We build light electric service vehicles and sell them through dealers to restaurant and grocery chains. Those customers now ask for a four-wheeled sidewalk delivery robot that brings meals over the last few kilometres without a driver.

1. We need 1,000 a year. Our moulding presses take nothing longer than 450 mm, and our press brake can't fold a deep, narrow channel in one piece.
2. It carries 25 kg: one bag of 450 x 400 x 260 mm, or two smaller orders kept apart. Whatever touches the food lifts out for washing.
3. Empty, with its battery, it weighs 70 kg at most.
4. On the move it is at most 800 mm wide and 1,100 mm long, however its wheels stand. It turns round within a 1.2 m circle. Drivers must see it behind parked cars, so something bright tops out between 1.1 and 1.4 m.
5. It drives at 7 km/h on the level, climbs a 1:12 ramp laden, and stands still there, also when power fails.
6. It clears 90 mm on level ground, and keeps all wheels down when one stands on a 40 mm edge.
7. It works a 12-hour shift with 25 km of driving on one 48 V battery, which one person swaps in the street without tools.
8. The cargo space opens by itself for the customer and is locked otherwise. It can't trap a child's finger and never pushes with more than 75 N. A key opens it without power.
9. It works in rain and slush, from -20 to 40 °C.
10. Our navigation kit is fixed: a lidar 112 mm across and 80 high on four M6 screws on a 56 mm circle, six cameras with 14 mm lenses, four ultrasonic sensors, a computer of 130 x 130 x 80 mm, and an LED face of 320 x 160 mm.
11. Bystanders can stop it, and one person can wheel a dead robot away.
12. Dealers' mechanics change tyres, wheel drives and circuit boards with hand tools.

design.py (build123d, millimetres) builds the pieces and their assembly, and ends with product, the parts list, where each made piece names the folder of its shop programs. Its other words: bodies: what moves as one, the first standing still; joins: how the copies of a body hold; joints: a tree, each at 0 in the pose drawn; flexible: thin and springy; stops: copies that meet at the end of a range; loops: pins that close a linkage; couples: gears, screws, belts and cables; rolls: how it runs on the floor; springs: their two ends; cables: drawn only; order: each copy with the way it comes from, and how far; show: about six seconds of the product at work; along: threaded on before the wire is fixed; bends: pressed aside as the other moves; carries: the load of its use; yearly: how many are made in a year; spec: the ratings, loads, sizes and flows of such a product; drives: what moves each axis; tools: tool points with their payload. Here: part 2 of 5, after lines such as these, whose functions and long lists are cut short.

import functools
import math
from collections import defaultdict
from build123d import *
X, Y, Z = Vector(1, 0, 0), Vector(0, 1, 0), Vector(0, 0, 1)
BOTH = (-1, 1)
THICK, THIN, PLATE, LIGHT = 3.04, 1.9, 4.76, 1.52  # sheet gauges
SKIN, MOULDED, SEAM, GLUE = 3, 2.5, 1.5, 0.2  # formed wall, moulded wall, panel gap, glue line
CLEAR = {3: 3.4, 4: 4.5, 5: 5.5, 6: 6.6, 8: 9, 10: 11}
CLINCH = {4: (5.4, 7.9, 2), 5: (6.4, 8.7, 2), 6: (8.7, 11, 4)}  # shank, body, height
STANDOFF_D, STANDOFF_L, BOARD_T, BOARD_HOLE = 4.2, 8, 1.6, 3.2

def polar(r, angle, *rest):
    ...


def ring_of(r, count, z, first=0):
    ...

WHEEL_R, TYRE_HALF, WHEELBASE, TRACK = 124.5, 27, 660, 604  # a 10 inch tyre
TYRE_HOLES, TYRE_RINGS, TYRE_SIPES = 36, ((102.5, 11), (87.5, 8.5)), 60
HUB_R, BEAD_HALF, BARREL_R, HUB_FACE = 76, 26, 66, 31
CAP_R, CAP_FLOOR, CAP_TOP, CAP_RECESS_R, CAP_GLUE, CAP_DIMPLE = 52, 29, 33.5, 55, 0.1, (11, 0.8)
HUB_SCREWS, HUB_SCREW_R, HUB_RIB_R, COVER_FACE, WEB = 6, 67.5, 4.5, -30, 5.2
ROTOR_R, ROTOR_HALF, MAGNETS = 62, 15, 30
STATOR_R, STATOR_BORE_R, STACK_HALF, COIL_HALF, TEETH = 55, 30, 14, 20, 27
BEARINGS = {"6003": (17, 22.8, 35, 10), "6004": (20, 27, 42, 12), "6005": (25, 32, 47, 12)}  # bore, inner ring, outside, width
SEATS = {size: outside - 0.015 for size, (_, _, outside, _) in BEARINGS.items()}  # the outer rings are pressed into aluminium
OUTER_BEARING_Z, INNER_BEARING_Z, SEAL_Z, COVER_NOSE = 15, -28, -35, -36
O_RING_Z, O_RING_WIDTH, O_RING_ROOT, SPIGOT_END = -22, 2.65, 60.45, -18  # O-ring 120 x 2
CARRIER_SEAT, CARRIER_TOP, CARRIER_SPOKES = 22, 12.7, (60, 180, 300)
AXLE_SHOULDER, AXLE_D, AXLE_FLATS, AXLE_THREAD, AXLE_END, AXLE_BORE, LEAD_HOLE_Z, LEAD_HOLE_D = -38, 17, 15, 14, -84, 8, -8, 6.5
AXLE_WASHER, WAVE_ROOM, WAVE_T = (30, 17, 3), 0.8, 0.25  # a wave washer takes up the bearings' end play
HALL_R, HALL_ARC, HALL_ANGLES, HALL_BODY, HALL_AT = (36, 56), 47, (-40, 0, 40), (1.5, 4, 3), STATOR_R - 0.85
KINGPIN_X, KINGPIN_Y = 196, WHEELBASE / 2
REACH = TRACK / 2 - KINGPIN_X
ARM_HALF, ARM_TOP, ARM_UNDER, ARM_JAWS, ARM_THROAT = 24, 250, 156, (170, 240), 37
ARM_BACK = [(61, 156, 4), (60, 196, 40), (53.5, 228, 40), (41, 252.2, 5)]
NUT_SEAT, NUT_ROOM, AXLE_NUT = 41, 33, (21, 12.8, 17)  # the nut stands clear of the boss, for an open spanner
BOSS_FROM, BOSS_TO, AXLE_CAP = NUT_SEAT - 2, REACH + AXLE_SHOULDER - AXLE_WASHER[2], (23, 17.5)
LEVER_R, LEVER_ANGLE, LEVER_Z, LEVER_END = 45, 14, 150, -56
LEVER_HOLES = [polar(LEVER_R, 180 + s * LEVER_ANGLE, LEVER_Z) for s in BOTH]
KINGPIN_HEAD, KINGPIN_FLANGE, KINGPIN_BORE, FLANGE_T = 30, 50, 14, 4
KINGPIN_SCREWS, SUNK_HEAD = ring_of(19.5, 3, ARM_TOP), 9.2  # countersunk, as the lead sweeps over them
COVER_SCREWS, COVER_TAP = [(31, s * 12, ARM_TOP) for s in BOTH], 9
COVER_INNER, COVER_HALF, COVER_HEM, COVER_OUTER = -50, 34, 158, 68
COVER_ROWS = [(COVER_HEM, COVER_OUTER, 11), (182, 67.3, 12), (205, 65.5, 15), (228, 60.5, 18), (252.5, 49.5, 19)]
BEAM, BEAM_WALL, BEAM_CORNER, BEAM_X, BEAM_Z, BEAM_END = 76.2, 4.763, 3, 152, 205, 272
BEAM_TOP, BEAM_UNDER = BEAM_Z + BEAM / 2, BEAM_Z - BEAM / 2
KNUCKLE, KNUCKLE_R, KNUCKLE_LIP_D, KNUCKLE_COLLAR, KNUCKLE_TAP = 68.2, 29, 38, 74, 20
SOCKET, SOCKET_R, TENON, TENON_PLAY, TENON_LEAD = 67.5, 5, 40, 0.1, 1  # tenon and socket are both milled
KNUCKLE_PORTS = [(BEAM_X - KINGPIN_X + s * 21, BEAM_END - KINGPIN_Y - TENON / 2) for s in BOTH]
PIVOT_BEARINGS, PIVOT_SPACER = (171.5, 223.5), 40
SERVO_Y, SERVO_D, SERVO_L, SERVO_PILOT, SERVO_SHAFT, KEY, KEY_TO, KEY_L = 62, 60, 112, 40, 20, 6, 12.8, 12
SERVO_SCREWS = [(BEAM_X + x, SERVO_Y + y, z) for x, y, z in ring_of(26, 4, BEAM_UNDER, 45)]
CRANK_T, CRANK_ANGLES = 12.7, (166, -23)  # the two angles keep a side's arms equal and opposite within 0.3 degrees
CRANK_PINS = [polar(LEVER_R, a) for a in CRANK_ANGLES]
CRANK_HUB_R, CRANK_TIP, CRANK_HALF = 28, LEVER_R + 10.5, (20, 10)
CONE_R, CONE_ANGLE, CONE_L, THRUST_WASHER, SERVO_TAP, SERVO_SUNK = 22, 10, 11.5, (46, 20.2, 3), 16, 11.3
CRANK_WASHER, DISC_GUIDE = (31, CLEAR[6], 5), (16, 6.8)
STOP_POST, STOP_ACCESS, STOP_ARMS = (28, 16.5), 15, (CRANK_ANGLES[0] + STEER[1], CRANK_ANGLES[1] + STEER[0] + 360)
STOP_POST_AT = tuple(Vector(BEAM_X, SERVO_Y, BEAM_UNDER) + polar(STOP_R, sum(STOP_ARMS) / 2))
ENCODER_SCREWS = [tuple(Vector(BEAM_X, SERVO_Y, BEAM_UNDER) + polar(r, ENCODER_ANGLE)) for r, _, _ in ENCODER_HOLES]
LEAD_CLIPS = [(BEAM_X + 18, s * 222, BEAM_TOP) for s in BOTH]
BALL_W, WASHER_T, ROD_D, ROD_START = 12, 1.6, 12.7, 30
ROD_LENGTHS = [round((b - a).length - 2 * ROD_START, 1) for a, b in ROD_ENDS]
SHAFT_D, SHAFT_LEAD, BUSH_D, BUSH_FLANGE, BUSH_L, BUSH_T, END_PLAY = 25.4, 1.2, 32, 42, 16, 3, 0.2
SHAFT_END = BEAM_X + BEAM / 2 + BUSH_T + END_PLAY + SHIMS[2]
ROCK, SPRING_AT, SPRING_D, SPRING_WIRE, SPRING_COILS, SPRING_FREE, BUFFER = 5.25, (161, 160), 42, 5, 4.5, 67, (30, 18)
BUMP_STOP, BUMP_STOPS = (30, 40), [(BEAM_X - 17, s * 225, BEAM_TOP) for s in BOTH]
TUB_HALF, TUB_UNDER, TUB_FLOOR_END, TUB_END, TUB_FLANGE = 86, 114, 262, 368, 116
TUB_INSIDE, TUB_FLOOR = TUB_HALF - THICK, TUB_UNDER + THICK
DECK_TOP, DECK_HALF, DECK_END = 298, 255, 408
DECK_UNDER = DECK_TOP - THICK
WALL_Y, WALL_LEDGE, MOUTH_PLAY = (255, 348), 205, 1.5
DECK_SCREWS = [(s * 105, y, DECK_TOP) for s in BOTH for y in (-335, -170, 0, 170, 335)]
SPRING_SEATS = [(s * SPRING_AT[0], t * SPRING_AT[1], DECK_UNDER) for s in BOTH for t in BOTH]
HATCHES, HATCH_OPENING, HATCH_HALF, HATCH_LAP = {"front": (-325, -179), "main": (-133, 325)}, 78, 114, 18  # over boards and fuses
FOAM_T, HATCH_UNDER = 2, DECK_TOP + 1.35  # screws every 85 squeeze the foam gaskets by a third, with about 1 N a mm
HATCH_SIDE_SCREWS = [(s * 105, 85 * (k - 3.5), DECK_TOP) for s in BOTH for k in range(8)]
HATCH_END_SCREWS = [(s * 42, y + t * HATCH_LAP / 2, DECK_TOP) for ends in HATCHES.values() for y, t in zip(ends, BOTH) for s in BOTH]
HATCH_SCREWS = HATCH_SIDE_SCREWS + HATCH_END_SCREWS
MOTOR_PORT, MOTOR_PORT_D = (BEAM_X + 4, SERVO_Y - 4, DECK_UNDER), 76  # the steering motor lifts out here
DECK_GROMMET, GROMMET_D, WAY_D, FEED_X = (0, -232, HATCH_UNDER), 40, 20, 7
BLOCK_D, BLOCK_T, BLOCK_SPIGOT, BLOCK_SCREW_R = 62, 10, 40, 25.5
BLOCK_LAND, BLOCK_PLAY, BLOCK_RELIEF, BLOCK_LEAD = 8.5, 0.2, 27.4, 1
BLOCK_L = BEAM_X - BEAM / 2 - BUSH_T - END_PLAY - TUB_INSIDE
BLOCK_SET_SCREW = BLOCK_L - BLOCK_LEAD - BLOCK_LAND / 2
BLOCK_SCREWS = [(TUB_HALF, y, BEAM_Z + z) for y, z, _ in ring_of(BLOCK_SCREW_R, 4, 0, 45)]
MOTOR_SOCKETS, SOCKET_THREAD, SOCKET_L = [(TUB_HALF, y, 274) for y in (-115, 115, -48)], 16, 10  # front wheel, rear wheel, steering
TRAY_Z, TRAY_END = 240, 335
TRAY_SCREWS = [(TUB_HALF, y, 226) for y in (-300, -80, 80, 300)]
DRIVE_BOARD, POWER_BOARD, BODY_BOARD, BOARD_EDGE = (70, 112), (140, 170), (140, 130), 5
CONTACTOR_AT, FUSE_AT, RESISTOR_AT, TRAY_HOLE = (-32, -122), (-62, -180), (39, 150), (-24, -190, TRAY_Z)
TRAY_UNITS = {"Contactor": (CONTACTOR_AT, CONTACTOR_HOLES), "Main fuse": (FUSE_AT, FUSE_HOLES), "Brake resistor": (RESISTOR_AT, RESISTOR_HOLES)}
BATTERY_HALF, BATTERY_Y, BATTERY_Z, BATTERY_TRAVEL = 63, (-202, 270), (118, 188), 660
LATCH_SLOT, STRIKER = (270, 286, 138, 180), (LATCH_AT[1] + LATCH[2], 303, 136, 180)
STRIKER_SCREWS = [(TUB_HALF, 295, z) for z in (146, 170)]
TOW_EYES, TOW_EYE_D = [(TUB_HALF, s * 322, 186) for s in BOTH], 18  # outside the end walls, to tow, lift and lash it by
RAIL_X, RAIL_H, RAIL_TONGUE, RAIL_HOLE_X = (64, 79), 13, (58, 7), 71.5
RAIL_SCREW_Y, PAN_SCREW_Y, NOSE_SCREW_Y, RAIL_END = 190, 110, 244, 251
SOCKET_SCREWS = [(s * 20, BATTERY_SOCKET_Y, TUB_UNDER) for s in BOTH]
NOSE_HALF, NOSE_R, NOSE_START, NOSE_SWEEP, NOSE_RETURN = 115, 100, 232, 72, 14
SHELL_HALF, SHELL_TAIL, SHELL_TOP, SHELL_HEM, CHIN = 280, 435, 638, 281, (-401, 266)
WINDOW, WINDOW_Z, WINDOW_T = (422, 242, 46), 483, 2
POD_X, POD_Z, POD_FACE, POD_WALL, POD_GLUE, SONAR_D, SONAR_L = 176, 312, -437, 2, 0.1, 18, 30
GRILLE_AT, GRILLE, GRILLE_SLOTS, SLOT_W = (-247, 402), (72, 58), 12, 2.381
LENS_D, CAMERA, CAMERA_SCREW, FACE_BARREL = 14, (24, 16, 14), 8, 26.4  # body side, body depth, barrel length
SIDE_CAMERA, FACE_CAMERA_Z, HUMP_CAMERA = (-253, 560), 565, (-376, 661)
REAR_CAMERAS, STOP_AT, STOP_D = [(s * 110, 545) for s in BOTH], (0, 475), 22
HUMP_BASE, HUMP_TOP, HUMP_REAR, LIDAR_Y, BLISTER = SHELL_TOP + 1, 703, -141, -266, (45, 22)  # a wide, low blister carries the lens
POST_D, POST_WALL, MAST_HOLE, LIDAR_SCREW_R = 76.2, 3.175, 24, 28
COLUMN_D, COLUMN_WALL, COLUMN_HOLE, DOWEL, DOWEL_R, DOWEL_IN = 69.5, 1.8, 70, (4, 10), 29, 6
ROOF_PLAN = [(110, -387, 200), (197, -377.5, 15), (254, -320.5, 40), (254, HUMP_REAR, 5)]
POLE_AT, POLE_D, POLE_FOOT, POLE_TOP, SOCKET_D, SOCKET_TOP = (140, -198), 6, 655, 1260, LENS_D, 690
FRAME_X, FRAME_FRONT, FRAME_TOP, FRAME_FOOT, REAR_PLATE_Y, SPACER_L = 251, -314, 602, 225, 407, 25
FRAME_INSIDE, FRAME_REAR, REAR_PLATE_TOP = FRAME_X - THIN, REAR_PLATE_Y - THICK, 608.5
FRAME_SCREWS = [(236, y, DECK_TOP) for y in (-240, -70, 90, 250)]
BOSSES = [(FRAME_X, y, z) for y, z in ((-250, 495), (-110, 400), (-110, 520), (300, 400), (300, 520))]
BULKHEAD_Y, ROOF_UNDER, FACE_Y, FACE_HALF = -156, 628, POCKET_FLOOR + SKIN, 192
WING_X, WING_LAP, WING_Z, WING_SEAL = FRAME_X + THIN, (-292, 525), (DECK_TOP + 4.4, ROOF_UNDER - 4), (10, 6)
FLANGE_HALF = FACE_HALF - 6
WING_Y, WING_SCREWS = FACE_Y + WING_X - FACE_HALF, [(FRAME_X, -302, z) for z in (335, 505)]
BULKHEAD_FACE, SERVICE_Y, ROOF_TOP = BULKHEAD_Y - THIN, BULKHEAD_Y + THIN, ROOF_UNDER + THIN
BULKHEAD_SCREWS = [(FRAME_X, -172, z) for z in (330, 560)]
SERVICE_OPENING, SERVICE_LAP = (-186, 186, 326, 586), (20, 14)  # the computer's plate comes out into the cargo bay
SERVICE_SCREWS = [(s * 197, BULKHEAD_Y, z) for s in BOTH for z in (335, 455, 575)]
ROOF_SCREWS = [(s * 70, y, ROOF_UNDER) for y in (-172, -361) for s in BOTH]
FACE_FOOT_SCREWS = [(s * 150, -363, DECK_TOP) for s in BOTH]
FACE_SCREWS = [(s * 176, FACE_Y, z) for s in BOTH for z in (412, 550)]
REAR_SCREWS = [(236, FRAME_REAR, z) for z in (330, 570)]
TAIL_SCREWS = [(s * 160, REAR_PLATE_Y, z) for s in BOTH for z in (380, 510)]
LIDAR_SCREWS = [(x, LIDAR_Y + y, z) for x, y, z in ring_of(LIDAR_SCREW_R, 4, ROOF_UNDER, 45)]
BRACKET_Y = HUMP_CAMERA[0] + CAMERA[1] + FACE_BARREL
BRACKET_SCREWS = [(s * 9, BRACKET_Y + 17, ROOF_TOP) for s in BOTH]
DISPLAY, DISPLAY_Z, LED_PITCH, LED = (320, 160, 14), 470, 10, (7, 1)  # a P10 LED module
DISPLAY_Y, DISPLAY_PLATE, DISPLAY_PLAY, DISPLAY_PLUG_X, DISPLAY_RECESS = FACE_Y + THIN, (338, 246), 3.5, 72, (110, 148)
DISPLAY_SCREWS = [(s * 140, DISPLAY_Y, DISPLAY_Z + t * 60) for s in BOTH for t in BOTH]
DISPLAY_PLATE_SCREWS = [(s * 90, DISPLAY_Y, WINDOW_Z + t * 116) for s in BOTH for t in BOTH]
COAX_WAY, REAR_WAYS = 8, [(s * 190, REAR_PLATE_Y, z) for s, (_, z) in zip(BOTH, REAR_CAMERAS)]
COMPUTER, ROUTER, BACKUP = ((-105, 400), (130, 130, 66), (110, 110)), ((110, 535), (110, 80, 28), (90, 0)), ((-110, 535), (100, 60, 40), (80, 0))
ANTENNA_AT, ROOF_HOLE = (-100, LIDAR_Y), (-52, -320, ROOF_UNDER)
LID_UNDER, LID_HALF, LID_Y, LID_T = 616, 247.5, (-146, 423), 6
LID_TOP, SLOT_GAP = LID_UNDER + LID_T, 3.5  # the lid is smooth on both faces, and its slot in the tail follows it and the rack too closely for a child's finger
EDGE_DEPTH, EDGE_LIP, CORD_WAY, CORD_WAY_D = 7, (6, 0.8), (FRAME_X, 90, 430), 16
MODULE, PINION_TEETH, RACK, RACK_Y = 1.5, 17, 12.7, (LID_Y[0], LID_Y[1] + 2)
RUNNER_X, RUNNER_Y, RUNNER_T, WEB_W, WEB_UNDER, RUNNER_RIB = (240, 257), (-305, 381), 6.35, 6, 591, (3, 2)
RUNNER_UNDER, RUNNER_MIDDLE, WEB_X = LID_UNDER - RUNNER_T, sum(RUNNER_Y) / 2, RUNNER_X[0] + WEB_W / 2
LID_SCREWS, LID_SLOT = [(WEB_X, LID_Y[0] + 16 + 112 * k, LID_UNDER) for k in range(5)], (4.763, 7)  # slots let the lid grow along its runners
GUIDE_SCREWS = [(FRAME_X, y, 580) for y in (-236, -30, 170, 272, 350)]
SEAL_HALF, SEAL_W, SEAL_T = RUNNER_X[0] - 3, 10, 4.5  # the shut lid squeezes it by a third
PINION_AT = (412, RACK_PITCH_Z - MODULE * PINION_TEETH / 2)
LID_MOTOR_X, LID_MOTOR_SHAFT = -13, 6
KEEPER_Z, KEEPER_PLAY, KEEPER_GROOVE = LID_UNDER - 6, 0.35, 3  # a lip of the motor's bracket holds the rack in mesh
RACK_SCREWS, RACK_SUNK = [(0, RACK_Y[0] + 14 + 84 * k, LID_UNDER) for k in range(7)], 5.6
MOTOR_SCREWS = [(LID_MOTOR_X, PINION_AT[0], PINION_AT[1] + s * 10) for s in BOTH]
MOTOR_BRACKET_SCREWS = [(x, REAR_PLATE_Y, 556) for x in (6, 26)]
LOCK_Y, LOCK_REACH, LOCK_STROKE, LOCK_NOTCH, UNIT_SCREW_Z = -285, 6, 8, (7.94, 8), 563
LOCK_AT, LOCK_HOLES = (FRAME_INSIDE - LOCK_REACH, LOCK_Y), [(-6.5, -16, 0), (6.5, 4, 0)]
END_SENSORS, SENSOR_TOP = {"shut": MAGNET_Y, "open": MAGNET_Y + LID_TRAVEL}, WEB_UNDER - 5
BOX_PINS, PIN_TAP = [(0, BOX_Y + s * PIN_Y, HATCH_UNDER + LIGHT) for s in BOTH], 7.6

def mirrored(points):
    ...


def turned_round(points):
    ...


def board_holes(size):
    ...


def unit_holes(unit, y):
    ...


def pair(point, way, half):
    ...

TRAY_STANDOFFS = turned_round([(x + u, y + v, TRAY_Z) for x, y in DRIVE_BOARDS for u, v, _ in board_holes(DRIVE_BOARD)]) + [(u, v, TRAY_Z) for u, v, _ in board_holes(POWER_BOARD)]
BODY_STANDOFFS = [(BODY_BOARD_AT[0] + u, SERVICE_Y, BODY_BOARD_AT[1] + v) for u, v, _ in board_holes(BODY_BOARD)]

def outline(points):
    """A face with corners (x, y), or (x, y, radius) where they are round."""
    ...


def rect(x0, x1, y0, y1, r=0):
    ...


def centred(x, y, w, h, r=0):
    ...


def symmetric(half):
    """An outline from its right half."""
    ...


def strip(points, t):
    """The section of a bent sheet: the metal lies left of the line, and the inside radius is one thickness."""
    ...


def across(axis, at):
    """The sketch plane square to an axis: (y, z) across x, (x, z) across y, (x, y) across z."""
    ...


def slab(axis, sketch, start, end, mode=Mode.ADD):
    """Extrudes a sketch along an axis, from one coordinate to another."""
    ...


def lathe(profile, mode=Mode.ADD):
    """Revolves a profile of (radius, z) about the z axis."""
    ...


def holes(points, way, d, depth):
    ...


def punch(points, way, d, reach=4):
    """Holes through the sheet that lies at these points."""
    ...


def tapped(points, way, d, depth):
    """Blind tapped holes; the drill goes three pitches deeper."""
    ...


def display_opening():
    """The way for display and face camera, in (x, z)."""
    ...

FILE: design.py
# Wheel
def tyre_profile():
    shoulder = WHEEL_R - TYRE_HALF
    flank = [(BARREL_R, 0), (BARREL_R, BEAD_HALF), (HUB_R + 0.5, BEAD_HALF), (HUB_R + 4, TYRE_HALF), (shoulder, TYRE_HALF)]
    with BuildSketch() as section:
        with BuildLine():
            Polyline(*[(r, -z) for r, z in flank[:0:-1]], *flank[1:])
            ThreePointArc(flank[-1], (WHEEL_R, 0), (shoulder, -TYRE_HALF))
        make_face()
    return section.sketch


def make_tyre():
    section = tyre_profile()
    with BuildPart() as part:
        revolve(Plane.XZ * section, Axis.Z)
        for z in (-7, 7):
            lathe([(WHEEL_R + 1, z - 1.5), (WHEEL_R - 2.6, z - 0.8), (WHEEL_R - 2.6, z + 0.8), (WHEEL_R + 1, z + 1.5)], Mode.SUBTRACT)
        for k, (r, d) in enumerate(TYRE_RINGS):
            holes(ring_of(r, TYRE_HOLES, -TYRE_HALF - 1, 180 * k / TYRE_HOLES), Z, d, 2 * TYRE_HALF + 2)
        holes(ring_of(HUB_SCREW_R, HUB_SCREWS, -TYRE_HALF), Z, 2 * HUB_RIB_R + 1, 2 * TYRE_HALF)
        sipes = [Solid.extrude(across("y", -1) * outline([(WHEEL_R - depth, s * z) for depth, z in ((3.8, 10), (8, 17), (14, 22), (14, 28), (-3, 28), (-3, 10))]), Y * 2) for s in BOTH]
        add([Rot(0, 0, 360 * (k + 0.25 + 0.5 * j) / TYRE_SIPES) * sipe for k in range(TYRE_SIPES) for j, sipe in enumerate(sipes)], mode=Mode.SUBTRACT)
    return part.part


@functools.cache
def hub_shell_forging():
    seat, stock, floor = BEARINGS["6003"][2] / 2, 1.2, CAP_FLOOR - WEB
    with BuildPart() as part:
        lathe([(0, CAP_FLOOR + 2 - WEB), (seat - 3.5, CAP_FLOOR + 2 - WEB), (seat - 3, floor), (seat - stock - 0.8, floor), (seat - stock, OUTER_BEARING_Z), (seat + 4, OUTER_BEARING_Z, 1.5),
               (seat + 5, floor, 3), (ROTOR_R - stock - 2.8, floor, 3), (ROTOR_R - stock, -BEAD_HALF - stock), (BARREL_R - 0.4, -BEAD_HALF - stock), (BARREL_R + 1.4, BEAD_HALF, 1.5),
               (HUB_R, BEAD_HALF), (HUB_R - 0.3, HUB_FACE, 3), (CAP_RECESS_R + 0.3, HUB_FACE), (CAP_RECESS_R, CAP_FLOOR), (seat + 8, CAP_FLOOR), (seat + 4, CAP_FLOOR + 2), (0, CAP_FLOOR + 2)])
        add([Solid.make_cone(HUB_RIB_R - 0.5, HUB_RIB_R + 1.5, 2 * BEAD_HALF + stock + 1, Plane(p)) for p in ring_of(HUB_SCREW_R, HUB_SCREWS, -BEAD_HALF - stock)])
    return part.part


def hub_shell_bores():
    """The turned faces, from the open end inward: the rotor's seat and the bearing's."""
    seat, floor = SEATS["6003"] / 2, OUTER_BEARING_Z + BEARINGS["6003"][3]
    return ([(ROTOR_R + 0.6, -BEAD_HALF), (ROTOR_R, -BEAD_HALF + 1.6), (ROTOR_R, ROTOR_HALF), (ROTOR_R - 4, ROTOR_HALF)],
            [(seat + 0.5, OUTER_BEARING_Z), (seat, OUTER_BEARING_Z + 0.5), (seat, floor), (seat - 4, floor)])


def make_hub_shell():
    with BuildPart() as part:
        add(hub_shell_forging())
        split(bisect_by=across("z", -BEAD_HALF), keep=Keep.TOP)
        for bore in hub_shell_bores():
            lathe(bore + [(bore[-1][0], bore[0][1])], Mode.SUBTRACT)
        tapped(ring_of(HUB_SCREW_R, HUB_SCREWS, -BEAD_HALF), Z, 4, 10)
    return part.part


@functools.cache
def hub_cover_forging():
    seat, top, stock = BEARINGS["6004"][2] / 2, INNER_BEARING_Z + BEARINGS["6004"][3], 1.2
    with BuildPart() as part:
        lathe([(13.2, COVER_NOSE), (seat + 1, COVER_NOSE, 2), (seat + 5, -BEAD_HALF - 0.5 - WEB, 3), (59, -BEAD_HALF - 0.5 - WEB, 2), (62, COVER_FACE),
               (HUB_R - 0.3, COVER_FACE, 2), (HUB_R, stock - BEAD_HALF), (ROTOR_R + stock + 0.4, stock - BEAD_HALF, 1.5), (ROTOR_R + stock, SPIGOT_END), (58, SPIGOT_END), (57.2, -BEAD_HALF - 0.5, 3),
               (seat + 5, -BEAD_HALF - 0.5, 3), (seat + 4, top, 1.5), (seat - stock, top), (seat - stock - 0.8, INNER_BEARING_Z + stock, 1.5), (14, INNER_BEARING_Z + stock)])
    return part.part


def hub_cover_faces():
    """The turned faces: bearing and seal seats, and the spigot with its flange."""
    seat, top, spigot = SEATS["6004"] / 2, INNER_BEARING_Z + BEARINGS["6004"][3], ROTOR_R - 0.04
    return ([(seat + 0.5, top), (seat, top - 0.5), (seat, INNER_BEARING_Z), (18, INNER_BEARING_Z), (15, INNER_BEARING_Z - 1.5), (15, COVER_NOSE)],
            [(spigot - 0.6, SPIGOT_END), (spigot, SPIGOT_END - 0.6), (spigot, -BEAD_HALF), (HUB_R + 1, -BEAD_HALF)])


def make_hub_cover():
    bore, spigot = hub_cover_faces()
    with BuildPart() as part:
        add(hub_cover_forging())
        lathe(bore + [(10, bore[-1][1]), (10, bore[0][1])], Mode.SUBTRACT)
        lathe(spigot + [(spigot[-1][0], SPIGOT_END)], Mode.SUBTRACT)
        lathe([(O_RING_ROOT, O_RING_Z + s * O_RING_WIDTH / 2) for s in BOTH] + [(ROTOR_R, O_RING_Z - s * O_RING_WIDTH / 2) for s in BOTH], Mode.SUBTRACT)
        punch(ring_of(HUB_SCREW_R, HUB_SCREWS, COVER_FACE), Z, CLEAR[4], 5)
    return part.part


def make_hub_cap():
    h, (r, dip) = CAP_TOP - CAP_FLOOR - CAP_GLUE, CAP_DIMPLE
    with BuildPart() as part:
        lathe([(0, h - 2), (CAP_R - 2.7, h - 2, 0.5), (CAP_R - 2.5, 0), (CAP_R, 0), (CAP_R - 0.3, h, 2), (r, h, 3), (r - 3, h - dip, 3), (0, h - dip)])
    return part.part


AXLE_SEAT_END = NUT_SEAT - REACH + 4.5


def axle_profile():
    """From the outboard end to the threaded one."""
    outer, inner = (BEARINGS[b][0] / 2 - 0.005 for b in ("6003", "6004"))  # g6: the standing rings slide on
    tip, collar = OUTER_BEARING_Z + BEARINGS["6003"][3], INNER_BEARING_Z + BEARINGS["6004"][3]
    seat, shank, thread, shoulder = CARRIER_SEAT / 2 + 0.025, AXLE_D / 2 - 0.02, AXLE_THREAD / 2, OUTER_BEARING_Z - WAVE_ROOM
    return [(outer - 0.5, tip - 0.5), (outer, tip - 1), (outer, shoulder), (seat - 0.4, shoulder), (seat, shoulder - 1), (seat, 0), (12.5, 0), (12.5, collar),
            (inner, collar), (inner, AXLE_SHOULDER + 1), (inner - 0.4, AXLE_SHOULDER), (shank, AXLE_SHOULDER), (shank, AXLE_SEAT_END + 0.5), (shank - 0.5, AXLE_SEAT_END),
            (thread, AXLE_SEAT_END), (thread, AXLE_END + 1), (thread - 1, AXLE_END)]


def make_axle():
    profile = axle_profile()
    with BuildPart() as part:
        lathe([(0, profile[0][1]), *profile, (0, AXLE_END)])
        for s in BOTH:
            slab("y", rect(-10, 10, AXLE_END, AXLE_SHOULDER), s * (AXLE_FLATS / 2 - 0.03), s * 10, Mode.SUBTRACT)
        holes([(0, 0, AXLE_END)], Z, AXLE_BORE, LEAD_HOLE_Z + 3 - AXLE_END)
        holes([(0, 0, LEAD_HOLE_Z)], X, LEAD_HOLE_D, 14)
    return part.part


def carrier_section(outside, bore):
    with BuildSketch() as section:
        Circle(outside)
        Circle(26, mode=Mode.SUBTRACT)
        Circle(15.5)
        for angle in CARRIER_SPOKES:
            add(Rot(0, 0, angle) * rect(10, 28, -3, 3))
        fillet([v for v in section.vertices() if abs(v.Y) > 1e-6 and math.hypot(v.X, v.Y) < 27], 2)
        Circle(bore, mode=Mode.SUBTRACT)
    return section.sketch


def make_axle_cap():
    """A soft dome that grips the axle's nut; z = 0 lies on the arm's boss."""
    (r, h), (flats, hexagon_h, nut_h), sunk = AXLE_CAP, AXLE_NUT, NUT_SEAT - BOSS_FROM
    with BuildPart() as part:
        lathe([(7, h), (r - 0.4, h, 8), (r, 0), (r - MOULDED, 0), (r - MOULDED - 0.4, nut_h - sunk, 5), (14.3, nut_h - sunk, 0.6), (14, 0), (10.3, 0), (10.1, nut_h - sunk), (7.1, nut_h - sunk)])
        extrude(hexagon(flats - 0.3), amount=hexagon_h - sunk + 0.2, taper=0.6, mode=Mode.SUBTRACT)
    return part.part


def make_stator_carrier():
    section = carrier_section(STATOR_BORE_R - 0.02, CARRIER_SEAT / 2)
    with BuildPart() as part:
        extrude(section, amount=CARRIER_TOP)
    return part.part


def make_hall_board():
    with BuildPart() as part:
        with BuildSketch():
            Circle(HALL_R[1])
            Circle(HALL_R[0], mode=Mode.SUBTRACT)
            Polygon((0, 0), polar(80, -HALL_ARC), (80, 0), polar(80, HALL_ARC), align=None, mode=Mode.INTERSECT)
        extrude(amount=BOARD_T)
    return part.part


# Wheel arm and kingpin
@functools.cache
def arm_forging():
    """Parted on y = 0, with stock on the faces that are milled."""
    stock, (low, high) = 2.2, ARM_JAWS
    side = outline([(-ARM_HALF - 1, high - stock, 3), (ARM_THROAT - stock, high - stock, 7), (ARM_THROAT - stock, low + stock, 7), (LEVER_END, low + stock, 4), (LEVER_END, LEVER_Z - stock, 4),
                    (-30, LEVER_Z - stock, 4), (-20, ARM_UNDER - stock, 4), (BOSS_FROM, ARM_UNDER - stock, 5), (BOSS_FROM, WHEEL_R - ARM_HALF - 10, 4), (BOSS_TO + stock, WHEEL_R - ARM_HALF - 10, 4),
                    (BOSS_TO + stock, WHEEL_R + 20, 4), *ARM_BACK, (-ARM_HALF - 1, ARM_TOP + stock, 3)])
    with BuildPart() as part:
        extrude(across("y", 0) * side, amount=ARM_HALF, both=True, taper=3)
        slab("x", outline([(-ARM_HALF, 260), (-ARM_HALF, WHEEL_R - ARM_HALF, ARM_HALF - 0.01), (ARM_HALF, WHEEL_R - ARM_HALF, ARM_HALF - 0.01), (ARM_HALF, 260)]), -70, 80, Mode.INTERSECT)
        for tip, r, z0, z1 in ((-ARM_HALF, ARM_HALF - 0.5, high - 12, 260), (LEVER_END - 0.2, 13, 140, low + 12)):
            plan = outline([(2, -ARM_HALF - 1), (2, -ARM_HALF - 0.1), (tip, -ARM_HALF + 0.4 * (r > 20) + 2 * (r < 20), r), (tip, ARM_HALF - 0.4 * (r > 20) - 2 * (r < 20), r), (2, ARM_HALF + 0.1),
                            (2, ARM_HALF + 1), (-70, ARM_HALF + 1), (-70, -ARM_HALF - 1)])
            slab("z", plan, z0, z1, Mode.SUBTRACT)
    return part.part


def axle_hole():
    with BuildSketch() as hole:
        Circle(AXLE_D / 2 + 0.02)
        Rectangle(AXLE_FLATS, 2 * AXLE_D, mode=Mode.INTERSECT)
    return hole.sketch


def make_wheel_arm():
    hole, seat = axle_hole(), BEARINGS["6005"][0]
    with BuildPart() as part:
        add(arm_forging())
        slab("y", rect(-80, ARM_THROAT, *ARM_JAWS, 8.5), -30, 30, Mode.SUBTRACT)
        split(bisect_by=across("z", ARM_TOP), keep=Keep.BOTTOM)
        split(bisect_by=across("x", BOSS_TO), keep=Keep.BOTTOM)
        slab("y", rect(-70, -22, 140, LEVER_Z), -30, 30, Mode.SUBTRACT)
        holes([(0, 0, ARM_TOP)], -Z, KINGPIN_HEAD, 20)
        holes([(0, 0, ARM_TOP)], -Z, seat, ARM_TOP - LEVER_Z + 5)
        holes(KINGPIN_SCREWS, -Z, 4, 15)
        tapped(COVER_SCREWS, -Z, 4, COVER_TAP)
        holes([(x, y, z - 3) for x, y, z in LEVER_HOLES], Z, 8, 26)
        slab("x", Pos(0, WHEEL_R) * hole, BOSS_FROM, BOSS_TO, Mode.SUBTRACT)
        holes([(NUT_SEAT, 0, WHEEL_R)], -X, NUT_ROOM, 20)
    return part.part


def arm_cover_body(wall=0.0):
    sections = []
    for k, (z, reach, r) in enumerate(COVER_ROWS):
        (z0, x0, _), (z1, x1, _) = COVER_ROWS[max(k - 1, 0)], COVER_ROWS[min(k + 1, len(COVER_ROWS) - 1)]
        x, half, inner = reach - wall * math.hypot(1, (x1 - x0) / (z1 - z0)), COVER_HALF - wall - (z - COVER_HEM) * math.tan(math.radians(1)), COVER_INNER - 30 + wall
        sections.append(across("z", z) * outline([(inner, -half, 11 - wall), (x, -half, r - wall), (x, half, r - wall), (inner, half, 11 - wall)]))
    with BuildPart() as part:
        loft(sections)
        if wall:
            split(bisect_by=across("z", COVER_ROWS[-1][0] - wall), keep=Keep.BOTTOM)
        fillet(part.edges().group_by(Axis.Z)[-1], 8 - wall)
    return part.part


def rod_way():
    return outline([(-60, COVER_HEM), (-20, COVER_HEM), (-32, COVER_HEM + 14), (-60, COVER_HEM + 14)])


def arm_cover_cuts():
    """What is left open: the inboard end, the back, and the way for the rod end."""
    with BuildPart() as cuts:
        plan = outline([(-100, -50), (38, -50), (38, -25), (COVER_INNER - 1, -25), (COVER_INNER - 1, 50), (-100, 50)])
        extrude(across("z", COVER_HEM) * plan, amount=110, taper=-0.6)
        slab("y", rod_way(), 20, 50)
    return cuts.part


@functools.cache
def make_arm_cover_a():
    body, room, cuts = arm_cover_body(), arm_cover_body(MOULDED), arm_cover_cuts()
    with BuildPart() as part:
        add(body)
        add([room, cuts], mode=Mode.SUBTRACT)
        punch([(0, 0, ARM_TOP)], Z, KINGPIN_FLANGE + 2)
        punch(COVER_SCREWS, Z, CLEAR[4])
    return part.part


def make_arm_cover_b():
    with BuildPart() as part:
        add(make_arm_cover_a())
        mirror(about=Plane.XZ, mode=Mode.REPLACE)
    return part.part


def kingpin_profile():
    """From the lower end up to the flange; z = 0 is the arm's top."""
    pin, head, rim = BEARINGS["6005"][0] / 2 - 0.01, KINGPIN_HEAD / 2 - 0.01, KINGPIN_FLANGE / 2
    end, shoulder = ARM_UNDER - ARM_TOP, PIVOT_BEARINGS[1] + BEARINGS["6005"][3] - ARM_TOP
    return [(pin - 1, end), (pin, end + 2), (pin, shoulder), (head - 0.5, shoulder), (head, shoulder + 1), (head, 0), (rim, 0), (rim, FLANGE_T - 0.5), (rim - 0.5, FLANGE_T)]


def kingpin_mouth():
    """The bell mouth that the lead bends over, from the flange down."""
    return [(KINGPIN_BORE / 2 + out, FLANGE_T - down) for out, down in ((5.5, 0), (3, 1.2), (1.2, 3.5), (0.3, 6), (0, 9))]


def make_kingpin():
    with BuildPart() as part:
        lathe([(KINGPIN_BORE / 2, ARM_UNDER - ARM_TOP), *kingpin_profile(), *kingpin_mouth()])
        with Locations([(x, y, FLANGE_T) for x, y, _ in KINGPIN_SCREWS]):
            CounterSinkHole(CLEAR[4] / 2, SUNK_HEAD / 2, FLANGE_T, 90)
    return part.part


def make_ring(outside, bore, length):
    with BuildPart() as part:
        Cylinder(outside / 2, length, align=(Align.CENTER, Align.CENTER, Align.MIN))
        Hole(bore / 2)
    return part.part


SPACER_RING, INNER_SPACER, THRUST_RING = (46.8, 41, PIVOT_SPACER), (31, 25.2, PIVOT_SPACER), (31, 25.2, PIVOT_BEARINGS[0] - ARM_JAWS[0])


def make_bearing_spacer():
    return make_ring(*SPACER_RING)


def make_inner_spacer():
    return make_ring(*INNER_SPACER)


def make_thrust_ring():
    return make_ring(*THRUST_RING)


# Side beam
def knuckle_section(hand=1):
    x, mouth = BEAM_X - KINGPIN_X, BEAM_END - KINGPIN_Y
    (left, right), (outer, inner) = ([x + s * width / 2 for s in BOTH] for width in (KNUCKLE, KNUCKLE_COLLAR))
    with BuildSketch() as section:
        add(outline([(left, mouth - TENON, 1), (right, mouth - TENON, 1), (right, mouth), (inner, mouth, 1), (inner, mouth + 9, 10), polar(KNUCKLE_R - 0.3, -42), polar(KNUCKLE_R - 0.3, 166),
                     (-42, -44, 10), (outer, mouth + 6, 3), (outer, mouth, 1), (left, mouth)]))
        Circle(KNUCKLE_R)
        Circle(KNUCKLE_LIP_D / 2, mode=Mode.SUBTRACT)
        add([centred(x, mouth - TENON / 2, 22, 28, 5), outline([(-36, -53, 3), (-17, -53, 3), (3, -32, 2), (-27, -22, 2)])], mode=Mode.SUBTRACT)
        if hand < 0:
            mirror(about=Plane.XZ, mode=Mode.REPLACE)
    return section.sketch


def tenon_section():
    return centred(BEAM_X - KINGPIN_X, 0, SOCKET - TENON_PLAY, SOCKET - TENON_PLAY, SOCKET_R + 0.5)


def socket_section():
    return centred(BEAM_X, BEAM_Z, SOCKET, SOCKET, SOCKET_R)


def make_knuckle(hand):
    section, seat, half = knuckle_section(hand), SEATS["6005"] / 2, KNUCKLE / 2
    lip = PIVOT_BEARINGS[1] + BEARINGS["6005"][3] - BEAM_Z
    shoulder, tip = hand * (BEAM_END - KINGPIN_Y), hand * (BEAM_END - KINGPIN_Y - TENON)
    with BuildPart() as tenon:
        slab("y", tenon_section(), shoulder, tip)
        chamfer(tenon.edges().group_by(Axis.Y)[0 if hand > 0 else -1], TENON_LEAD)
    with BuildPart() as stock:
        slab("y", centred(BEAM_X - KINGPIN_X, 0, 80, 80), shoulder, tip)
        add(tenon.part, mode=Mode.SUBTRACT)
    with BuildPart() as part:
        extrude(section, amount=half, both=True)
        add(stock.part, mode=Mode.SUBTRACT)
        lathe([(0, -half), (seat + 0.5, -half), (seat, -half + 0.5), (seat, lip), (0, lip)], Mode.SUBTRACT)
        for s in BOTH:
            tapped([(x, hand * y, s * half) for x, y in KNUCKLE_PORTS], Z * -s, 8, KNUCKLE_TAP)
    return part.part


def make_knuckle_a():
    return make_knuckle(1)


def make_knuckle_b():
    return make_knuckle(-1)


BEAM_SCREWS = [(KINGPIN_X + x, s * (KINGPIN_Y + y)) for s in BOTH for x, y in KNUCKLE_PORTS]

def make_side_beam():
    inside = BEAM - 2 * BEAM_WALL
    with BuildPart() as part:
        slab("y", centred(BEAM_X, BEAM_Z, BEAM, BEAM, BEAM_CORNER), -BEAM_END, BEAM_END)
        slab("y", centred(BEAM_X, BEAM_Z, inside, inside), -BEAM_END, BEAM_END, Mode.SUBTRACT)
        for s in BOTH:
            slab("y", socket_section(), s * BEAM_END, s * (BEAM_END - TENON - 1), Mode.SUBTRACT)
        punch([(BEAM_X, 0, BEAM_Z)], X, BUSH_D, BEAM)
        punch([(x, y, BEAM_Z) for x, y in BEAM_SCREWS], Z, CLEAR[8], BEAM)
        punch([(BEAM_X, SERVO_Y, BEAM_TOP)], Z, SERVO_D + 2, 6)
        punch([(BEAM_X, SERVO_Y, BEAM_UNDER)], Z, SERVO_PILOT + 0.25, 6)
        with Locations([Plane(p, z_dir=-Z) for p in SERVO_SCREWS]):
            CounterSinkHole(CLEAR[5] / 2, SERVO_SUNK / 2, BEAM_WALL, 90)
        punch([(SPRING_AT[0], s * SPRING_AT[1], BEAM_TOP) for s in BOTH] + BUMP_STOPS, Z, 6, 6)
        punch(LEAD_CLIPS + ENCODER_SCREWS, Z, 4, 6)
        punch([STOP_POST_AT], Z, CLEAR[8], 6)
        punch([(*STOP_POST_AT[:2], BEAM_TOP)], Z, STOP_ACCESS, 6)
    return part.part


def make_stop_post():
    with BuildPart() as part:
        Cylinder(STOP_POST[0] / 2, STOP_POST[1], align=(Align.CENTER, Align.CENTER, Align.MIN))
        Hole(4)
    return part.part


def crank_outline():
    root, tip = CRANK_HALF
    with BuildSketch() as sketch:
        Circle(CRANK_HUB_R)
        for angle in CRANK_ANGLES:
            add(Rot(0, 0, angle) * outline([(0, -root), (CRANK_TIP, -tip, 9.5), (CRANK_TIP, tip, 9.5), (0, root)]))
    return sketch.sketch


def cone_line(length):
    """The clutch's cone in (radius, z), from its wide end at the crank's underside."""
    return [(CONE_R - z * math.tan(math.radians(CONE_ANGLE)), z) for z in (0, length)]


def make_crank():
    plan = crank_outline()
    with BuildPart() as part:
        extrude(plan, amount=CRANK_T)
        lathe([(0, 0), *cone_line(CRANK_T), (0, CRANK_T)], Mode.SUBTRACT)
        holes(CRANK_PINS, Z, 8, CRANK_T)
    return part.part


def cone_bore():
    r = SERVO_SHAFT / 2 + 0.01
    return [(r + 0.5, CONE_L), (r, CONE_L - 0.5), (r, 0)]


def make_clutch_cone():
    with BuildPart() as part:
        lathe(cone_line(CONE_L) + cone_bore())
        slab("z", rect(0, KEY_TO, -KEY / 2, KEY / 2), 0, CONE_L, Mode.SUBTRACT)
    return part.part


def crank_washer_profile():
    """From the tip of the guide for the disc springs to the face that the screw bears on."""
    (d, _, t), (guide, length) = CRANK_WASHER, DISC_GUIDE
    return [(guide / 2 - 0.5, t + length), (guide / 2, t + length - 0.5), (guide / 2, t), (d / 2, t), (d / 2, 0)]


def make_crank_washer():
    profile, bore = crank_washer_profile(), CRANK_WASHER[1] / 2
    with BuildPart() as part:
        lathe([(bore, profile[0][1]), *profile, (bore, 0)])
    return part.part


def make_rod(length):
    with BuildPart() as part:
        Cylinder(ROD_D / 2, length, align=(Align.CENTER, Align.CENTER, Align.MIN))
        tapped([(0, 0, 0)], Z, 8, 18)
        tapped([(0, 0, length)], -Z, 8, 18)
    return part.part


def make_short_rod():
    return make_rod(ROD_LENGTHS[0])


def make_long_rod():
    return make_rod(ROD_LENGTHS[1])


def make_spring():
    return make_ring(SPRING_D, SPRING_D - 2 * SPRING_WIRE, DECK_UNDER - BEAM_TOP)


def make_cross_shaft():
    with BuildPart() as part:
        Cylinder(SHAFT_D / 2, 2 * SHAFT_END)
        chamfer(part.edges().filter_by(GeomType.CIRCLE), SHAFT_LEAD)
        for s in BOTH:
            tapped([(0, 0, s * SHAFT_END)], Z * -s, 10, 24)
    return part.part


def block_profile():
    """The outside and the land, from the thrust face, and the relief, from the back; z = 0 lies on the tub's wall."""
    r, bore, relief, land_end = BLOCK_SPIGOT / 2 - 0.05, (SHAFT_D + BLOCK_PLAY) / 2, BLOCK_RELIEF / 2, BLOCK_L - BLOCK_LEAD - BLOCK_LAND
    return ([(r - 0.5, BLOCK_L), (r, BLOCK_L - 0.5), (r, 0), (BLOCK_D / 2, 0), (BLOCK_D / 2, -BLOCK_T)],
            [(bore + BLOCK_LEAD, BLOCK_L), (bore, BLOCK_L - BLOCK_LEAD), (bore, land_end)],
            [(relief + 2 * BLOCK_LEAD, -BLOCK_T), (relief, 2 * BLOCK_LEAD - BLOCK_T), (relief, land_end - 4 * BLOCK_LEAD), (bore, land_end)])


def make_shaft_block():
    outside, land, relief = block_profile()
    with BuildPart() as part:
        lathe(outside + relief + land[-2::-1])
        holes(ring_of(BLOCK_SCREW_R, 4, 0, 45), -Z, 5, BLOCK_T)
        holes([(0, 0, BLOCK_SET_SCREW)], X, 6, BLOCK_SPIGOT / 2)
    return part.part


def make_shaft_washer():
    return make_ring(BUSH_FLANGE, CLEAR[10], PLATE)


# Chassis and upper frame
def under_rails(*rows):
    return mirrored([(RAIL_HOLE_X, s * y, TUB_UNDER) for y in rows for s in BOTH])


def make_tub_half():
    """A channel this deep would meet the brake's ram, so two halves are butt-welded along the keel, and the bead is dressed flush."""
    section = [(0, TUB_UNDER), (TUB_HALF, TUB_UNDER), (TUB_HALF, DECK_UNDER - THICK), (TUB_FLANGE, DECK_UNDER - THICK)]
    side = symmetric([(TUB_FLOOR_END, 100), (TUB_FLOOR_END, 124), (304, 132, 20), (340, 170, 20), (TUB_END, 262, 20), (TUB_END, 300)])
    with BuildPart() as part:
        slab("y", strip(section, THICK), -TUB_END, TUB_END)
        slab("x", side, -1, 130, Mode.INTERSECT)
        punch(DECK_SCREWS, Z, CLINCH[5][0], 8)
        punch(HATCH_SIDE_SCREWS, Z, CLINCH[4][0], 8)
        slab("x", rect(*LATCH_SLOT, 2), TUB_INSIDE, TUB_HALF, Mode.SUBTRACT)
        punch(STRIKER_SCREWS, X, CLINCH[4][0])
        punch(TOW_EYES, X, TOW_EYE_D)
        punch(under_rails(RAIL_SCREW_Y, PAN_SCREW_Y, NOSE_SCREW_Y) + turned_round(SOCKET_SCREWS), Z, CLEAR[5])
        punch(BLOCK_SCREWS + TRAY_SCREWS, X, CLEAR[5])
        punch([(TUB_HALF, 0, BEAM_Z)], X, BLOCK_SPIGOT + 0.2)
        punch(MOTOR_SOCKETS, X, SOCKET_THREAD + 0.3)
    return part.part


def make_latch_striker():
    with BuildPart() as part:
        slab("x", rect(*STRIKER, 3), TUB_HALF, TUB_HALF + THICK)
        punch(STRIKER_SCREWS, X, CLEAR[5])  # wide: it is set to a gauge from the rear wall
    return part.part


def make_end_wall(mouth):
    """A step between the tub's cheeks, drawn at the rear."""
    (near, far), top = WALL_Y, DECK_UNDER - THIN
    with BuildPart() as part:
        slab("x", strip([(near, TUB_FLOOR), (near, WALL_LEDGE), (far, WALL_LEDGE), (far, top), (TUB_END - 2, top)], THIN), -TUB_INSIDE, TUB_INSIDE)
        slab("y", rect(-TUB_INSIDE, TUB_INSIDE, TUB_FLOOR, 400, THICK), near - 5, TUB_END, Mode.INTERSECT)
        if mouth:
            slab("y", rect(-BATTERY_HALF - MOUTH_PLAY, BATTERY_HALF + MOUTH_PLAY, 100, BATTERY_Z[1] + MOUTH_PLAY, 4), near - THIN, near, Mode.SUBTRACT)
    return part.part


def make_front_wall():
    return make_end_wall(False)


def make_rear_wall():
    return make_end_wall(True)


def make_tray():
    with BuildPart() as part:
        for s in BOTH:
            slab("y", strip([(TUB_INSIDE, TRAY_Z - 25), (TUB_INSIDE, TRAY_Z + THIN), (-TUB_INSIDE, TRAY_Z + THIN), (-TUB_INSIDE, TRAY_Z - 25)], THIN), s * 45, s * TRAY_END)
        slab("z", centred(0, 0, 2 * TUB_INSIDE - 12, 90), TRAY_Z, TRAY_Z + THIN)
        punch(mirrored(TRAY_SCREWS), X, CLINCH[5][0], 6)
        punch(TRAY_STANDOFFS, Z, STANDOFF_D)
        punch([(x + u, y + v, TRAY_Z) for (x, y), points in TRAY_UNITS.values() for u, v, _ in points], Z, CLEAR[4])
        punch([TRAY_HOLE], Z, GROMMET_D)
    return part.part


def make_deck():
    with BuildPart() as part:
        slab("z", symmetric([(135, -DECK_END, 10), (210, -385, 20), (DECK_HALF, -335, 20), (DECK_HALF, DECK_END, 25)]), DECK_UNDER, DECK_TOP)
        slab("z", Sketch([centred(0, s * 387.5, 2 * NOSE_HALF + 3, 19, 2) for s in BOTH]), DECK_UNDER, DECK_TOP, Mode.SUBTRACT)
        punch(DECK_SCREWS, Z, CLEAR[5])
        punch(mirrored(FRAME_SCREWS) + FACE_FOOT_SCREWS, Z, CLINCH[5][0])
        punch(SPRING_SEATS, Z, CLINCH[6][0])
        punch(HATCH_SIDE_SCREWS, Z, CLEAR[4])
        punch(HATCH_END_SCREWS, Z, CLINCH[4][0])
        punch(turned_round([MOTOR_PORT]), Z, MOTOR_PORT_D)
        slab("z", Sketch([hatch_opening(name) for name in HATCHES]), DECK_UNDER, DECK_TOP, Mode.SUBTRACT)
    return part.part


def hatch_opening(name, wider=0):
    return rect(-HATCH_OPENING - wider, HATCH_OPENING + wider, *HATCHES[name], 6)


def hatch_screws(name):
    return [p for p in HATCH_SCREWS if HATCHES[name][0] - HATCH_LAP < p[1] < HATCHES[name][1] + HATCH_LAP]


def make_hatch(name, gasket=False):
    """A cover or its gasket, notched round the deck's screws."""
    (front, back), (low, t) = HATCHES[name], (DECK_TOP, FOAM_T) if gasket else (HATCH_UNDER, LIGHT)
    with BuildPart() as part:
        slab("z", rect(-HATCH_HALF, HATCH_HALF, front - HATCH_LAP, back + HATCH_LAP, 5), low, low + t)
        slab("z", Sketch([centred(math.copysign(HATCH_HALF, x), y, 2 * (HATCH_HALF - abs(x)) + 14, 20, 5) for x, y, _ in DECK_SCREWS]), low, low + t, Mode.SUBTRACT)
        punch(hatch_screws(name), Z, CLEAR[4])
        if gasket:
            slab("z", hatch_opening(name, 8), low, low + t, Mode.SUBTRACT)
        elif name == "front":
            punch([DECK_GROMMET], Z, GROMMET_D)
        else:
            punch(BOX_PINS, Z, CLEAR[4])
    return part.part


def make_main_hatch():
    return make_hatch("main")


def make_front_hatch():
    return make_hatch("front")


def make_main_hatch_gasket():
    return make_hatch("main", gasket=True)


def make_front_hatch_gasket():
    return make_hatch("front", gasket=True)


SIDE_CAMERA_SCREWS = pair((FRAME_X, *SIDE_CAMERA), Y, CAMERA_SCREW)
SPEAKER_SCREWS = pair((FRAME_X, *GRILLE_AT), Y, 28)
LOCK_SCREWS, SENSOR_SCREWS = [(FRAME_X, LOCK_Y - u, UNIT_SCREW_Z + v) for u, v, _ in LOCK_HOLES], [p for y in END_SENSORS.values() for p in pair((FRAME_X, y, UNIT_SCREW_Z), Y, 4)]
FRAME_WAYS, FACE_WAYS = [(FRAME_X, -205, z) for z in (470, 535, 502)], mirrored([(POD_X - 60, FACE_Y, 340)])


def make_side_frame(side):
    with BuildPart() as part:
        slab("y", strip([(FRAME_FOOT, DECK_TOP), (FRAME_X, DECK_TOP), (FRAME_X, FRAME_TOP)], THIN), FRAME_FRONT, FRAME_REAR - 8)
        slab("z", strip([(FRAME_X, FRAME_REAR - 10), (FRAME_X, FRAME_REAR), (FRAME_FOOT, FRAME_REAR)], THIN), DECK_TOP + 10, WEB_UNDER - 12)
        slab("x", Sketch([rect(y, y + 150, 335, 545, 25) for y in (-75, 105)]), FRAME_INSIDE, FRAME_X, Mode.SUBTRACT)
        punch(FRAME_SCREWS, Z, CLEAR[5])
        punch(REAR_SCREWS, Y, CLINCH[5][0])
        punch(BULKHEAD_SCREWS, X, CLEAR[5])
        punch(BOSSES, X, CLEAR[4])
        punch(GUIDE_SCREWS + WING_SCREWS, X, CLINCH[4][0])
        punch(SIDE_CAMERA_SCREWS + SPEAKER_SCREWS + (LOCK_SCREWS if side > 0 else SENSOR_SCREWS), X, CLEAR[3])
        punch([(FRAME_X, *SIDE_CAMERA), (FRAME_X, *GRILLE_AT)], X, COAX_WAY)
        punch(FRAME_WAYS, X, WAY_D)
        if side > 0:
            punch([CORD_WAY], X, CORD_WAY_D)
        else:
            mirror(about=Plane.YZ, mode=Mode.REPLACE)
    return part.part


def make_left_frame():
    return make_side_frame(1)


def make_right_frame():
    return make_side_frame(-1)


UNIT_SCREWS = [unit_holes(unit, BULKHEAD_Y) for unit in (COMPUTER, ROUTER, BACKUP)]


def make_bulkhead():
    lip = BULKHEAD_Y - 28
    with BuildPart() as part:
        slab("z", strip([(FRAME_INSIDE, lip), (FRAME_INSIDE, BULKHEAD_Y), (-FRAME_INSIDE, BULKHEAD_Y), (-FRAME_INSIDE, lip)], THIN), DECK_TOP + 10, WEB_UNDER - 0.8)
        slab("x", strip([(BULKHEAD_Y, DECK_TOP), (BULKHEAD_Y, ROOF_UNDER), (lip, ROOF_UNDER)], THIN), -SEAL_HALF, SEAL_HALF)
        slab("y", Sketch([centred(s * x, DECK_TOP, w, 16, 3) for s in BOTH for x, w in ((SPRING_AT[0], 20), (RUNNER_X[0], 2 * (RUNNER_X[0] - FRAME_FOOT + 2)))]), BULKHEAD_FACE, BULKHEAD_Y, Mode.SUBTRACT)
        punch(mirrored(BULKHEAD_SCREWS), X, CLINCH[5][0], 6)
        punch(ROOF_SCREWS, Z, CLEAR[5], 6)
        slab("y", rect(*SERVICE_OPENING, 8), BULKHEAD_FACE, BULKHEAD_Y, Mode.SUBTRACT)
        punch(SERVICE_SCREWS, Y, CLINCH[4][0])
    return part.part


def make_service_plate():
    (left, right, low, high), (side, end) = SERVICE_OPENING, SERVICE_LAP
    with BuildPart() as part:
        slab("y", rect(left - side, right + side, low - end, high + end, 6), BULKHEAD_Y, SERVICE_Y)
        punch(sum(UNIT_SCREWS, SERVICE_SCREWS), Y, CLEAR[4])
        punch(BODY_STANDOFFS, Y, STANDOFF_D)
    return part.part


def wing_line(end):
    """The outside of the left wing in plan, as far back as end."""
    return [(FACE_HALF, FACE_Y), (WING_X, WING_Y), (WING_X, end)]


def make_face_plate():
    wing, flange = wing_line(WING_LAP[0]), FACE_Y + 26
    with BuildPart() as part:
        slab("z", strip([(-x, y) for x, y in wing[::-1]] + wing, THIN), *WING_Z)
        slab("x", rect(RUNNER_Y[0] - 2, 0, WING_LAP[1], SHELL_TOP, 3), -SHELL_HALF, SHELL_HALF, Mode.SUBTRACT)
        slab("x", strip([(FACE_Y, DISPLAY_Z), (FACE_Y, DECK_TOP), (flange, DECK_TOP)], THIN), -FLANGE_HALF, FLANGE_HALF)
        slab("x", strip([(flange, ROOF_UNDER), (FACE_Y, ROOF_UNDER), (FACE_Y, DISPLAY_Z)], THIN), -FLANGE_HALF, FLANGE_HALF)
        slab("y", display_opening(), FACE_Y, DISPLAY_Y, Mode.SUBTRACT)
        punch(FACE_WAYS, Y, WAY_D)
        punch(FACE_FOOT_SCREWS + ROOF_SCREWS, Z, CLEAR[5])
        punch(FACE_SCREWS, Y, CLEAR[5])
        punch(mirrored(WING_SCREWS), X, CLEAR[4])
        punch(DISPLAY_PLATE_SCREWS, Y, CLINCH[4][0])
    return part.part


def make_display_plate():
    lens = (0, DISPLAY_Y, FACE_CAMERA_Z)
    with BuildPart() as part:
        slab("y", centred(0, WINDOW_Z, *DISPLAY_PLATE, 6), DISPLAY_Y, DISPLAY_Y + THIN)
        slab("y", Sketch([centred(s * DISPLAY_PLUG_X, DISPLAY_Z, *DISPLAY_RECESS, 8) for s in BOTH]), DISPLAY_Y, DISPLAY_Y + THIN, Mode.SUBTRACT)
        punch(DISPLAY_SCREWS + DISPLAY_PLATE_SCREWS, Y, CLEAR[4])
        punch(pair(lens, X, CAMERA_SCREW), Y, CLEAR[3])
        punch([lens], Y, COAX_WAY)
    return part.part


def make_roof():
    with BuildPart() as part:
        slab("z", symmetric(ROOF_PLAN), ROOF_UNDER, ROOF_TOP)
        punch(ROOF_SCREWS, Z, CLINCH[5][0])
        punch(BRACKET_SCREWS, Z, CLINCH[4][0])
        punch([(*POLE_AT, ROOF_TOP), *LIDAR_SCREWS], Z, CLEAR[6])
        punch(pair((0, LIDAR_Y, ROOF_TOP), X, DOWEL_R), Z, DOWEL[0] + 0.2)
        punch([(0, LIDAR_Y, ROOF_TOP), ROOF_HOLE], Z, MAST_HOLE)
    return part.part


REAR_CAMERA_SCREWS = [pair((x, REAR_PLATE_Y, z), X, CAMERA_SCREW) for x, z in REAR_CAMERAS]


def make_rear_plate():
    notch, half, top, shoulder, web = PINION_AT[1] - 21, FRAME_X - 2, REAR_PLATE_TOP, WEB_UNDER - 0.8, RUNNER_X[0] - 3
    with BuildPart() as part:
        slab("y", outline([(-half, DECK_TOP + 4, 5), (half, DECK_TOP + 4, 5), (half, shoulder, 1), (web, shoulder), (web, top, 3), (30, top, 3), (30, notch, 5), (-100, notch, 5), (-100, top, 3),
                           (-web, top, 3), (-web, shoulder), (-half, shoulder, 1)]), FRAME_REAR, REAR_PLATE_Y)
        slab("y", rect(-125, 125, 335, 495, 25), FRAME_REAR, REAR_PLATE_Y, Mode.SUBTRACT)
        punch(mirrored(REAR_SCREWS), Y, CLEAR[5])
        punch(TAIL_SCREWS, Y, CLINCH[5][0])
        punch(MOTOR_BRACKET_SCREWS, Y, CLINCH[4][0])
        punch(sum(REAR_CAMERA_SCREWS, []), Y, CLEAR[3])
        punch([(x, REAR_PLATE_Y, z) for x, z in REAR_CAMERAS], Y, COAX_WAY)
        punch(REAR_WAYS, Y, WAY_D)
    return part.part


HUMP_CAMERA_SCREWS = pair((0, BRACKET_Y, HUMP_CAMERA[1]), X, CAMERA_SCREW)


def make_camera_bracket():
    with BuildPart() as part:
        slab("x", strip([(BRACKET_Y, HUMP_CAMERA[1] + 10), (BRACKET_Y, ROOF_TOP), (BRACKET_Y + 25, ROOF_TOP)], THIN), -17, 17)
        punch(HUMP_CAMERA_SCREWS, Y, CLEAR[3])
        punch([(0, BRACKET_Y, HUMP_CAMERA[1])], Y, 7)
        punch(BRACKET_SCREWS, Z, CLEAR[4])
    return part.part


def make_motor_bracket():
    front, back, ledge = PINION_AT[0] - 12, PINION_AT[0] + 13, PINION_AT[1] - 16
    with BuildPart() as part:
        slab("z", strip([(LID_MOTOR_X, back), (LID_MOTOR_X, REAR_PLATE_Y), (36, REAR_PLATE_Y)], THIN), 544, ledge - 8)
        slab("x", rect(REAR_PLATE_Y + 6, back, ledge - 8, ledge), LID_MOTOR_X, LID_MOTOR_X + THIN)
        slab("y", strip([(KEEPER_GROOVE - RACK / 2 - 0.8, KEEPER_Z + THIN), (LID_MOTOR_X, KEEPER_Z + THIN), (LID_MOTOR_X, ledge)], THIN), front, back)
        punch(MOTOR_BRACKET_SCREWS, Y, CLEAR[5])  # wide, to set the mesh
        punch(MOTOR_SCREWS, X, CLEAR[3])
        punch([(LID_MOTOR_X, *PINION_AT)], X, 12.2)
    return part.part


def rail_section():
    (inner, outer), (tongue, rebate) = RAIL_X, RAIL_TONGUE
    return outline([(inner - RAIL_HOLE_X, 0, 0.5), (outer - RAIL_HOLE_X, 0, 0.5), (outer - RAIL_HOLE_X, RAIL_H, 1), (tongue - RAIL_HOLE_X, RAIL_H, 1), (tongue - RAIL_HOLE_X, rebate, 1), (inner - RAIL_HOLE_X, rebate, 0.5)])


RAIL_HOLES = [(0, s * y, 0) for y in (PAN_SCREW_Y, RAIL_SCREW_Y, NOSE_SCREW_Y) for s in BOTH]


def make_battery_rail():
    with BuildPart() as part:
        slab("y", rail_section(), -RAIL_END, RAIL_END)
        holes(RAIL_HOLES, Z, 5, RAIL_H)
    return part.part


def make_board(size):
    with BuildPart() as part:
        with BuildSketch():
            RectangleRounded(*size, 3)
            with Locations(*board_holes(size)):
                Circle(BOARD_HOLE / 2, mode=Mode.SUBTRACT)
        extrude(amount=BOARD_T)
    return part.part


def make_drive_board():
    return make_board(DRIVE_BOARD)


def make_power_board():
    return make_board(POWER_BOARD)


def make_body_board():
    return make_board(BODY_BOARD)


# Lid and cargo box
def lid_outline():
    return symmetric([(LID_HALF, LID_Y[0], 4), (LID_HALF, LID_Y[1], 52)])


def make_lid():
    width, length = LID_SLOT
    with BuildPart() as part:
        slab("z", lid_outline(), LID_UNDER, LID_TOP)
        slab("z", Sketch([centred(x, y, width, length, width / 2) for x, y, _ in mirrored(LID_SCREWS)]), LID_UNDER, LID_TOP, Mode.SUBTRACT)
        with Locations([(x, y, LID_TOP) for x, y, _ in RACK_SCREWS]):
            CounterSinkHole(CLEAR[3] / 2, RACK_SUNK / 2, LID_T, 90)
    return part.part


def runner_section():
    (inner, outer), (rib_w, rib_h) = RUNNER_X, RUNNER_RIB
    return outline([(inner, WEB_UNDER, 0.5), (inner + WEB_W, WEB_UNDER, 0.5), (inner + WEB_W, RUNNER_UNDER, 1.5), (outer - rib_w, RUNNER_UNDER, 0.4), (outer - rib_w, RUNNER_UNDER - rib_h, 0.6),
                    (outer, RUNNER_UNDER - rib_h, 0.6), (outer, LID_UNDER, 1), (inner, LID_UNDER, 0.5)])
